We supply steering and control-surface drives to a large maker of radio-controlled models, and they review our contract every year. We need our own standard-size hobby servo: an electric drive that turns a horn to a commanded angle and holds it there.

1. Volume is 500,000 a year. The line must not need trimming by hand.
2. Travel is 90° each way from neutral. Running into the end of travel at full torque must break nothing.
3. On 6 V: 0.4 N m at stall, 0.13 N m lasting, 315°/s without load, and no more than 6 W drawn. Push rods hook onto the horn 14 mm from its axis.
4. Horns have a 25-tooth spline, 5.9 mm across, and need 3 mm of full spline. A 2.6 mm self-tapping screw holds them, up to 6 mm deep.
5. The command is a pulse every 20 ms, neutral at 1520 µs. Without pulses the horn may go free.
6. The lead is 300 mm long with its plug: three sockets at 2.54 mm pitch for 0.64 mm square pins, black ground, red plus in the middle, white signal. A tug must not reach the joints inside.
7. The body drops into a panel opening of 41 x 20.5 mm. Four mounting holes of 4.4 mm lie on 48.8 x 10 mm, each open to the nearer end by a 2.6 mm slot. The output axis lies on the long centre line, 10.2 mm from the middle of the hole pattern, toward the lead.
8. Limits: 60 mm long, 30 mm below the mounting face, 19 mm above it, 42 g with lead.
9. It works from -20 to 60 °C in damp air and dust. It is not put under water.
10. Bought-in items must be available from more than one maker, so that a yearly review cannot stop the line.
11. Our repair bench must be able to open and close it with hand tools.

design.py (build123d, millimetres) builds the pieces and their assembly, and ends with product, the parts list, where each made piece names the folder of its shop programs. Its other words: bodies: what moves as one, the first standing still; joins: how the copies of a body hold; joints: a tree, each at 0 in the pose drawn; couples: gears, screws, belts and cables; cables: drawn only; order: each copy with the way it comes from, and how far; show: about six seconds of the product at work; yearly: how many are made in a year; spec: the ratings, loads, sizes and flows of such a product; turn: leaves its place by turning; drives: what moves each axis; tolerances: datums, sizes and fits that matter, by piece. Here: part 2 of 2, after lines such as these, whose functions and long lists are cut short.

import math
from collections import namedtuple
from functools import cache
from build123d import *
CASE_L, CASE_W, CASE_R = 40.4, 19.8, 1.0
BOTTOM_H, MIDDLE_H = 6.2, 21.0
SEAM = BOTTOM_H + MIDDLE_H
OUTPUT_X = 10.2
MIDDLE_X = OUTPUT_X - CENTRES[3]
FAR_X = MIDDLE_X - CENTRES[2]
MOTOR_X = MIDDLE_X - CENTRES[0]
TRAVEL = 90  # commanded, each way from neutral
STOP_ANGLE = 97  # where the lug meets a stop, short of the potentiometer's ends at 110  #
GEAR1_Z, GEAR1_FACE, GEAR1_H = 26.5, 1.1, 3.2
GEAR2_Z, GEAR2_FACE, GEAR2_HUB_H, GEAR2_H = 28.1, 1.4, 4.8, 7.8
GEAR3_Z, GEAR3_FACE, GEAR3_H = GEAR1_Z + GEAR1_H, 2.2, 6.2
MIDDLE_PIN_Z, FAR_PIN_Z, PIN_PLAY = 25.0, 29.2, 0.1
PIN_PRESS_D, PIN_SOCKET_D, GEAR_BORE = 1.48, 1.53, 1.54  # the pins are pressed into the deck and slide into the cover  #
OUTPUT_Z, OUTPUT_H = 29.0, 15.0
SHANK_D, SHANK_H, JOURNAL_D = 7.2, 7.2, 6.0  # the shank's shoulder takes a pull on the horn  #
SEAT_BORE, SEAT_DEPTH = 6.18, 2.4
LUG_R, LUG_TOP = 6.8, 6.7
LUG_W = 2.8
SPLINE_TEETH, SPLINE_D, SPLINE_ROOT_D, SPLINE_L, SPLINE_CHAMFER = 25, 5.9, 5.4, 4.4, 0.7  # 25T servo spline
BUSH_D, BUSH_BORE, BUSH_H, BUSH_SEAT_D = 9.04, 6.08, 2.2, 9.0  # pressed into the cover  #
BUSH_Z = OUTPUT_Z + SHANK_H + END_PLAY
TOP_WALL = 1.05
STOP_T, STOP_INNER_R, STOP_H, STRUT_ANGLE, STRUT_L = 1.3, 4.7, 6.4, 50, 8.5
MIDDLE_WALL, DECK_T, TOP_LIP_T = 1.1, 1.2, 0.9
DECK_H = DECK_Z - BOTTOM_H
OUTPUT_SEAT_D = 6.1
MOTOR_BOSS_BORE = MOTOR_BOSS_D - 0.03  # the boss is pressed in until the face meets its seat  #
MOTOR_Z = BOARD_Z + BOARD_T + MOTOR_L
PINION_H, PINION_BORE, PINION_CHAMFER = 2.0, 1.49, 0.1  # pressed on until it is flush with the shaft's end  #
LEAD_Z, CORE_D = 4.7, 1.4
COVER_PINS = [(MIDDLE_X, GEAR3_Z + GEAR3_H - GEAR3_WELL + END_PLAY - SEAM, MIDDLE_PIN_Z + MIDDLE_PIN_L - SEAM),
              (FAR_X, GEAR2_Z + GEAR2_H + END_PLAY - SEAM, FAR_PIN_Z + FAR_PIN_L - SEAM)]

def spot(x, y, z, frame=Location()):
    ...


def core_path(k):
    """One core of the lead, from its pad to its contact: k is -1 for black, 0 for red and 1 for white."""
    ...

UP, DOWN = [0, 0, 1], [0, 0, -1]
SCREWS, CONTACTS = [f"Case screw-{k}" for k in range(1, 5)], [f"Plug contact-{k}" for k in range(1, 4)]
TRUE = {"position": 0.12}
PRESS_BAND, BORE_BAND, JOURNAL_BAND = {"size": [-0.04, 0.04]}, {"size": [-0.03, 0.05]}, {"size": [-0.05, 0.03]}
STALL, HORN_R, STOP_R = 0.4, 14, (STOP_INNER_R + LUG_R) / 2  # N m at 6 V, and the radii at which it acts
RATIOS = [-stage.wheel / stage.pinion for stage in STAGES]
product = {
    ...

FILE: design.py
    # The output's range is the controller's; its hard stops lie at STOP_ANGLE.
    "joints": [
        {"name": "output", "type": "hinge", "on": "case", "moves": "output", "at": spot(OUTPUT_X, 0, BUSH_Z), "axis": UP, "range": [-TRAVEL, TRAVEL]},
        {"name": "third gear", "type": "hinge", "on": "case", "moves": "third gear", "at": spot(MIDDLE_X, 0, GEAR3_Z), "axis": UP},
        {"name": "second gear", "type": "hinge", "on": "case", "moves": "second gear", "at": spot(FAR_X, 0, GEAR2_Z + GEAR2_HUB_H), "axis": UP},
        {"name": "first gear", "type": "hinge", "on": "case", "moves": "first gear", "at": spot(MIDDLE_X, 0, GEAR1_Z), "axis": UP},
        {"name": "rotor", "type": "hinge", "on": "case", "moves": "rotor", "at": spot(MOTOR_X, 0, MOTOR_Z), "axis": UP},
    ],
    "couples": [
        {"follows": "third gear", "drive": "output", "ratio": RATIOS[3], "between": ["Third gear-1", "Output gear-1"]},
        {"follows": "second gear", "drive": "third gear", "ratio": RATIOS[2], "between": ["Second gear-1", "Third gear-1"]},
        {"follows": "first gear", "drive": "second gear", "ratio": RATIOS[1], "between": ["First gear-1", "Second gear-1"]},
        {"follows": "rotor", "drive": "first gear", "ratio": RATIOS[0], "between": ["Motor pinion-1", "First gear-1"]},
    ],
    # The motor gives 0.43 N m at stall through 278:1 at 70% efficiency; the rated torque is a third of the stall torque.
    "drives": [{"joint": "output", "by": ["Motor-1", "Motor shaft-1"], "rated": 0.13, "peak": STALL, "speed": 315}],
    # Supply: 4.8 to 6 V from the receiver, about 6 mA idle and at most 0.96 A at stall, by the red and black cores (26 AWG) to J1 on the board.
    # Logic: 3.3 V, 6 mA, from the regulator U2 (250 mA), for the controller U1 and the potentiometer.
    # Command: the white core brings a pulse every 20 ms from the plug to J1 and U1.
    # Motor: a bridge of four MOSFETs, Q1 to Q4 (4 A each), on the supply; the motor's two tags are soldered into the board at M1.
    # Potentiometer: 0.7 mA; its three legs are soldered into the board at RV1, and its wiper goes to U1.
    # Stall: U1 cuts the drive to a third of full when the potentiometer stands still under more than that.
    # Without pulses the bridge is off and the motor is free. There is no brake, fuse or stop circuit: the host stops the servo by cutting the supply.
    # The lead is one flat cable, 300 long with its plug
    "cables": [{"d": CORE_D, "finish": finish, "through": core_path(k)} for k, finish in ((-1, "black plastic"), (0, "#d8322c plastic"), (1, "white plastic"))],
    # The plug is crimped on the lead, and the grommet threaded on, before the lead is soldered to the board
    # Teeth, pins and journals are greased before the top cover goes on
    "order": [
        {"group": "motor", "steps": [
            {"put": ["Motor-1", "Motor shaft-1"]},
            {"put": ["Motor pinion-1"], "from": UP, "travel": 6},
        ]},
        {"group": "cover", "steps": [
            {"put": ["Top cover-1"]},
            {"put": ["Output bushing-1"], "from": DOWN, "travel": 14},
        ]},
        {"put": ["Middle case-1"]},
        {"put": ["Far pin-1"], "from": UP, "travel": 15},  # pressed in while an anvil, through the motor's empty bore, backs the hood
        {"put": ["Potentiometer-1", "Potentiometer shaft-1"], "from": DOWN, "travel": 32},
        {"put": ["@motor"], "from": DOWN, "travel": 25},
        {"put": ["First gear-1"], "turn": {"at": spot(MOTOR_X + 1, 0, GEAR1_Z + GEAR1_FACE), "axis": spot(0, -1, 0), "angle": 19}, "path": [spot(2.1, 0, 0.8), [0, 0, 15]]},
        {"put": ["Middle pin-1"], "from": UP, "travel": 15},
        {"put": ["Second gear-1"], "from": UP, "travel": 12},
        {"put": ["Output gear-1"], "from": UP, "travel": 12},  # pressed on while an anvil backs the potentiometer from below
        {"put": ["Third gear-1"], "from": UP, "travel": 16},
        {"put": ["@cover"], "from": UP, "travel": 20},
        {"put": ["Control board-1"], "from": DOWN, "travel": 8},  # tags and legs are soldered only now, with motor, potentiometer and board on their seats
        {"put": ["Grommet-1"], "from": DOWN, "travel": 8},
        {"put": ["Bottom cover-1"], "from": DOWN, "travel": 10},
        {"put": SCREWS, "from": DOWN, "travel": 36},
        {"put": ["Label-1"], "from": UP, "travel": 10},
        {"put": ["Plug housing-1", *CONTACTS], "from": UP, "travel": 20},
    ],
    "show": [
        {"move": {"output": TRAVEL}, "seconds": 1.2},
        {"move": {"output": -TRAVEL}, "seconds": 2.2},
        {"move": {"output": TRAVEL / 2}, "seconds": 1.6},
        {"move": {"output": 0}, "seconds": 1},
    ],
    "tolerances": {
        # Every mesh has one gear on the middle pin, so the other axes are placed from its hole.
        "Middle case": {"datums": [[0, CASE_W / 2 - TOP_WALL / 2, MIDDLE_H], [MIDDLE_X, PIN_PRESS_D / 2, DECK_H], [OUTPUT_X, OUTPUT_SEAT_D / 2, OUTPUT_Z + SEAT_DEPTH / 2 - BOTTOM_H]],
                        "features": [{"at": [MIDDLE_X, 0, DECK_H], "d": PIN_PRESS_D, **PRESS_BAND, **TRUE},
                                     {"at": [FAR_X, 0, FAR_PIN_Z + 1 - BOTTOM_H], "d": PIN_PRESS_D, **PRESS_BAND, **TRUE},
                                     {"at": [MOTOR_X, 0, DECK_H - DECK_T / 2], "d": MOTOR_BOSS_BORE, **PRESS_BAND, **TRUE},
                                     {"at": [OUTPUT_X, OUTPUT_SEAT_D / 2, OUTPUT_Z + SEAT_DEPTH / 2 - BOTTOM_H], **JOURNAL_BAND, **TRUE}]},
        "Top cover": {"features": [{"at": [x, 0, (boss + top) / 2], "d": PIN_SOCKET_D, **BORE_BAND, **TRUE} for x, boss, top in COVER_PINS]
                      + [{"at": [OUTPUT_X, 0, BUSH_Z + BUSH_H / 2 - SEAM], "d": BUSH_SEAT_D, "size": [-0.06, 0.03], **TRUE}]},
        "First gear": {"features": [{"at": [0, 0, GEAR1_H / 2], "d": GEAR_BORE, **BORE_BAND}]},
        "Second gear": {"features": [{"at": [0, 0, GEAR2_HUB_H], "d": GEAR_BORE, **BORE_BAND}]},
        "Third gear": {"features": [{"at": [0, 0, GEAR3_H / 2], "d": GEAR_BORE, **BORE_BAND}]},
        "Output gear": {"features": [{"at": [0, 0, SEAT_DEPTH / 2], "d": SEAT_BORE, **BORE_BAND}, {"at": [JOURNAL_D / 2, 0, SHANK_H + BUSH_H / 2], **JOURNAL_BAND}]},
        "Motor pinion": {"features": [{"at": [0, 0, PINION_H / 2], "d": PINION_BORE, "size": "H6"}]},
        "Output bushing": {"features": [{"at": [BUSH_D / 2, 0, BUSH_H / 2], "size": [-0.03, 0.06]}, {"at": [BUSH_BORE / 2, 0, BUSH_H / 2], "size": [-0.03, 0.06]}]},
    },
    # The watts and loads are those at stall: on the output, through a horn, and against a stop.
    "spec": {"grams": 37, "volts": 6, "watts": 5.74, "celsius": [-20, 60], "loads": [
        {"joint": "output", "newton_metres": STALL},
        {"on": "Output gear-1", "newtons": round(1000 * STALL / HORN_R), "way": spot(0, 1, 0), "at": spot(OUTPUT_X, -SPLINE_D / 2, OUTPUT_Z + OUTPUT_H - SPLINE_L / 2)},
        {"on": "Top cover-1", "newtons": round(1000 * STALL / STOP_R), "way": spot(0, 1, 0, Rot(0, 0, STOP_ANGLE)),
         "at": spot(STOP_R, LUG_W / 2, (SEAM + STOP_H + OUTPUT_Z + LUG_TOP) / 2, Pos(OUTPUT_X, 0) * Rot(0, 0, STOP_ANGLE))},
    ]},
}
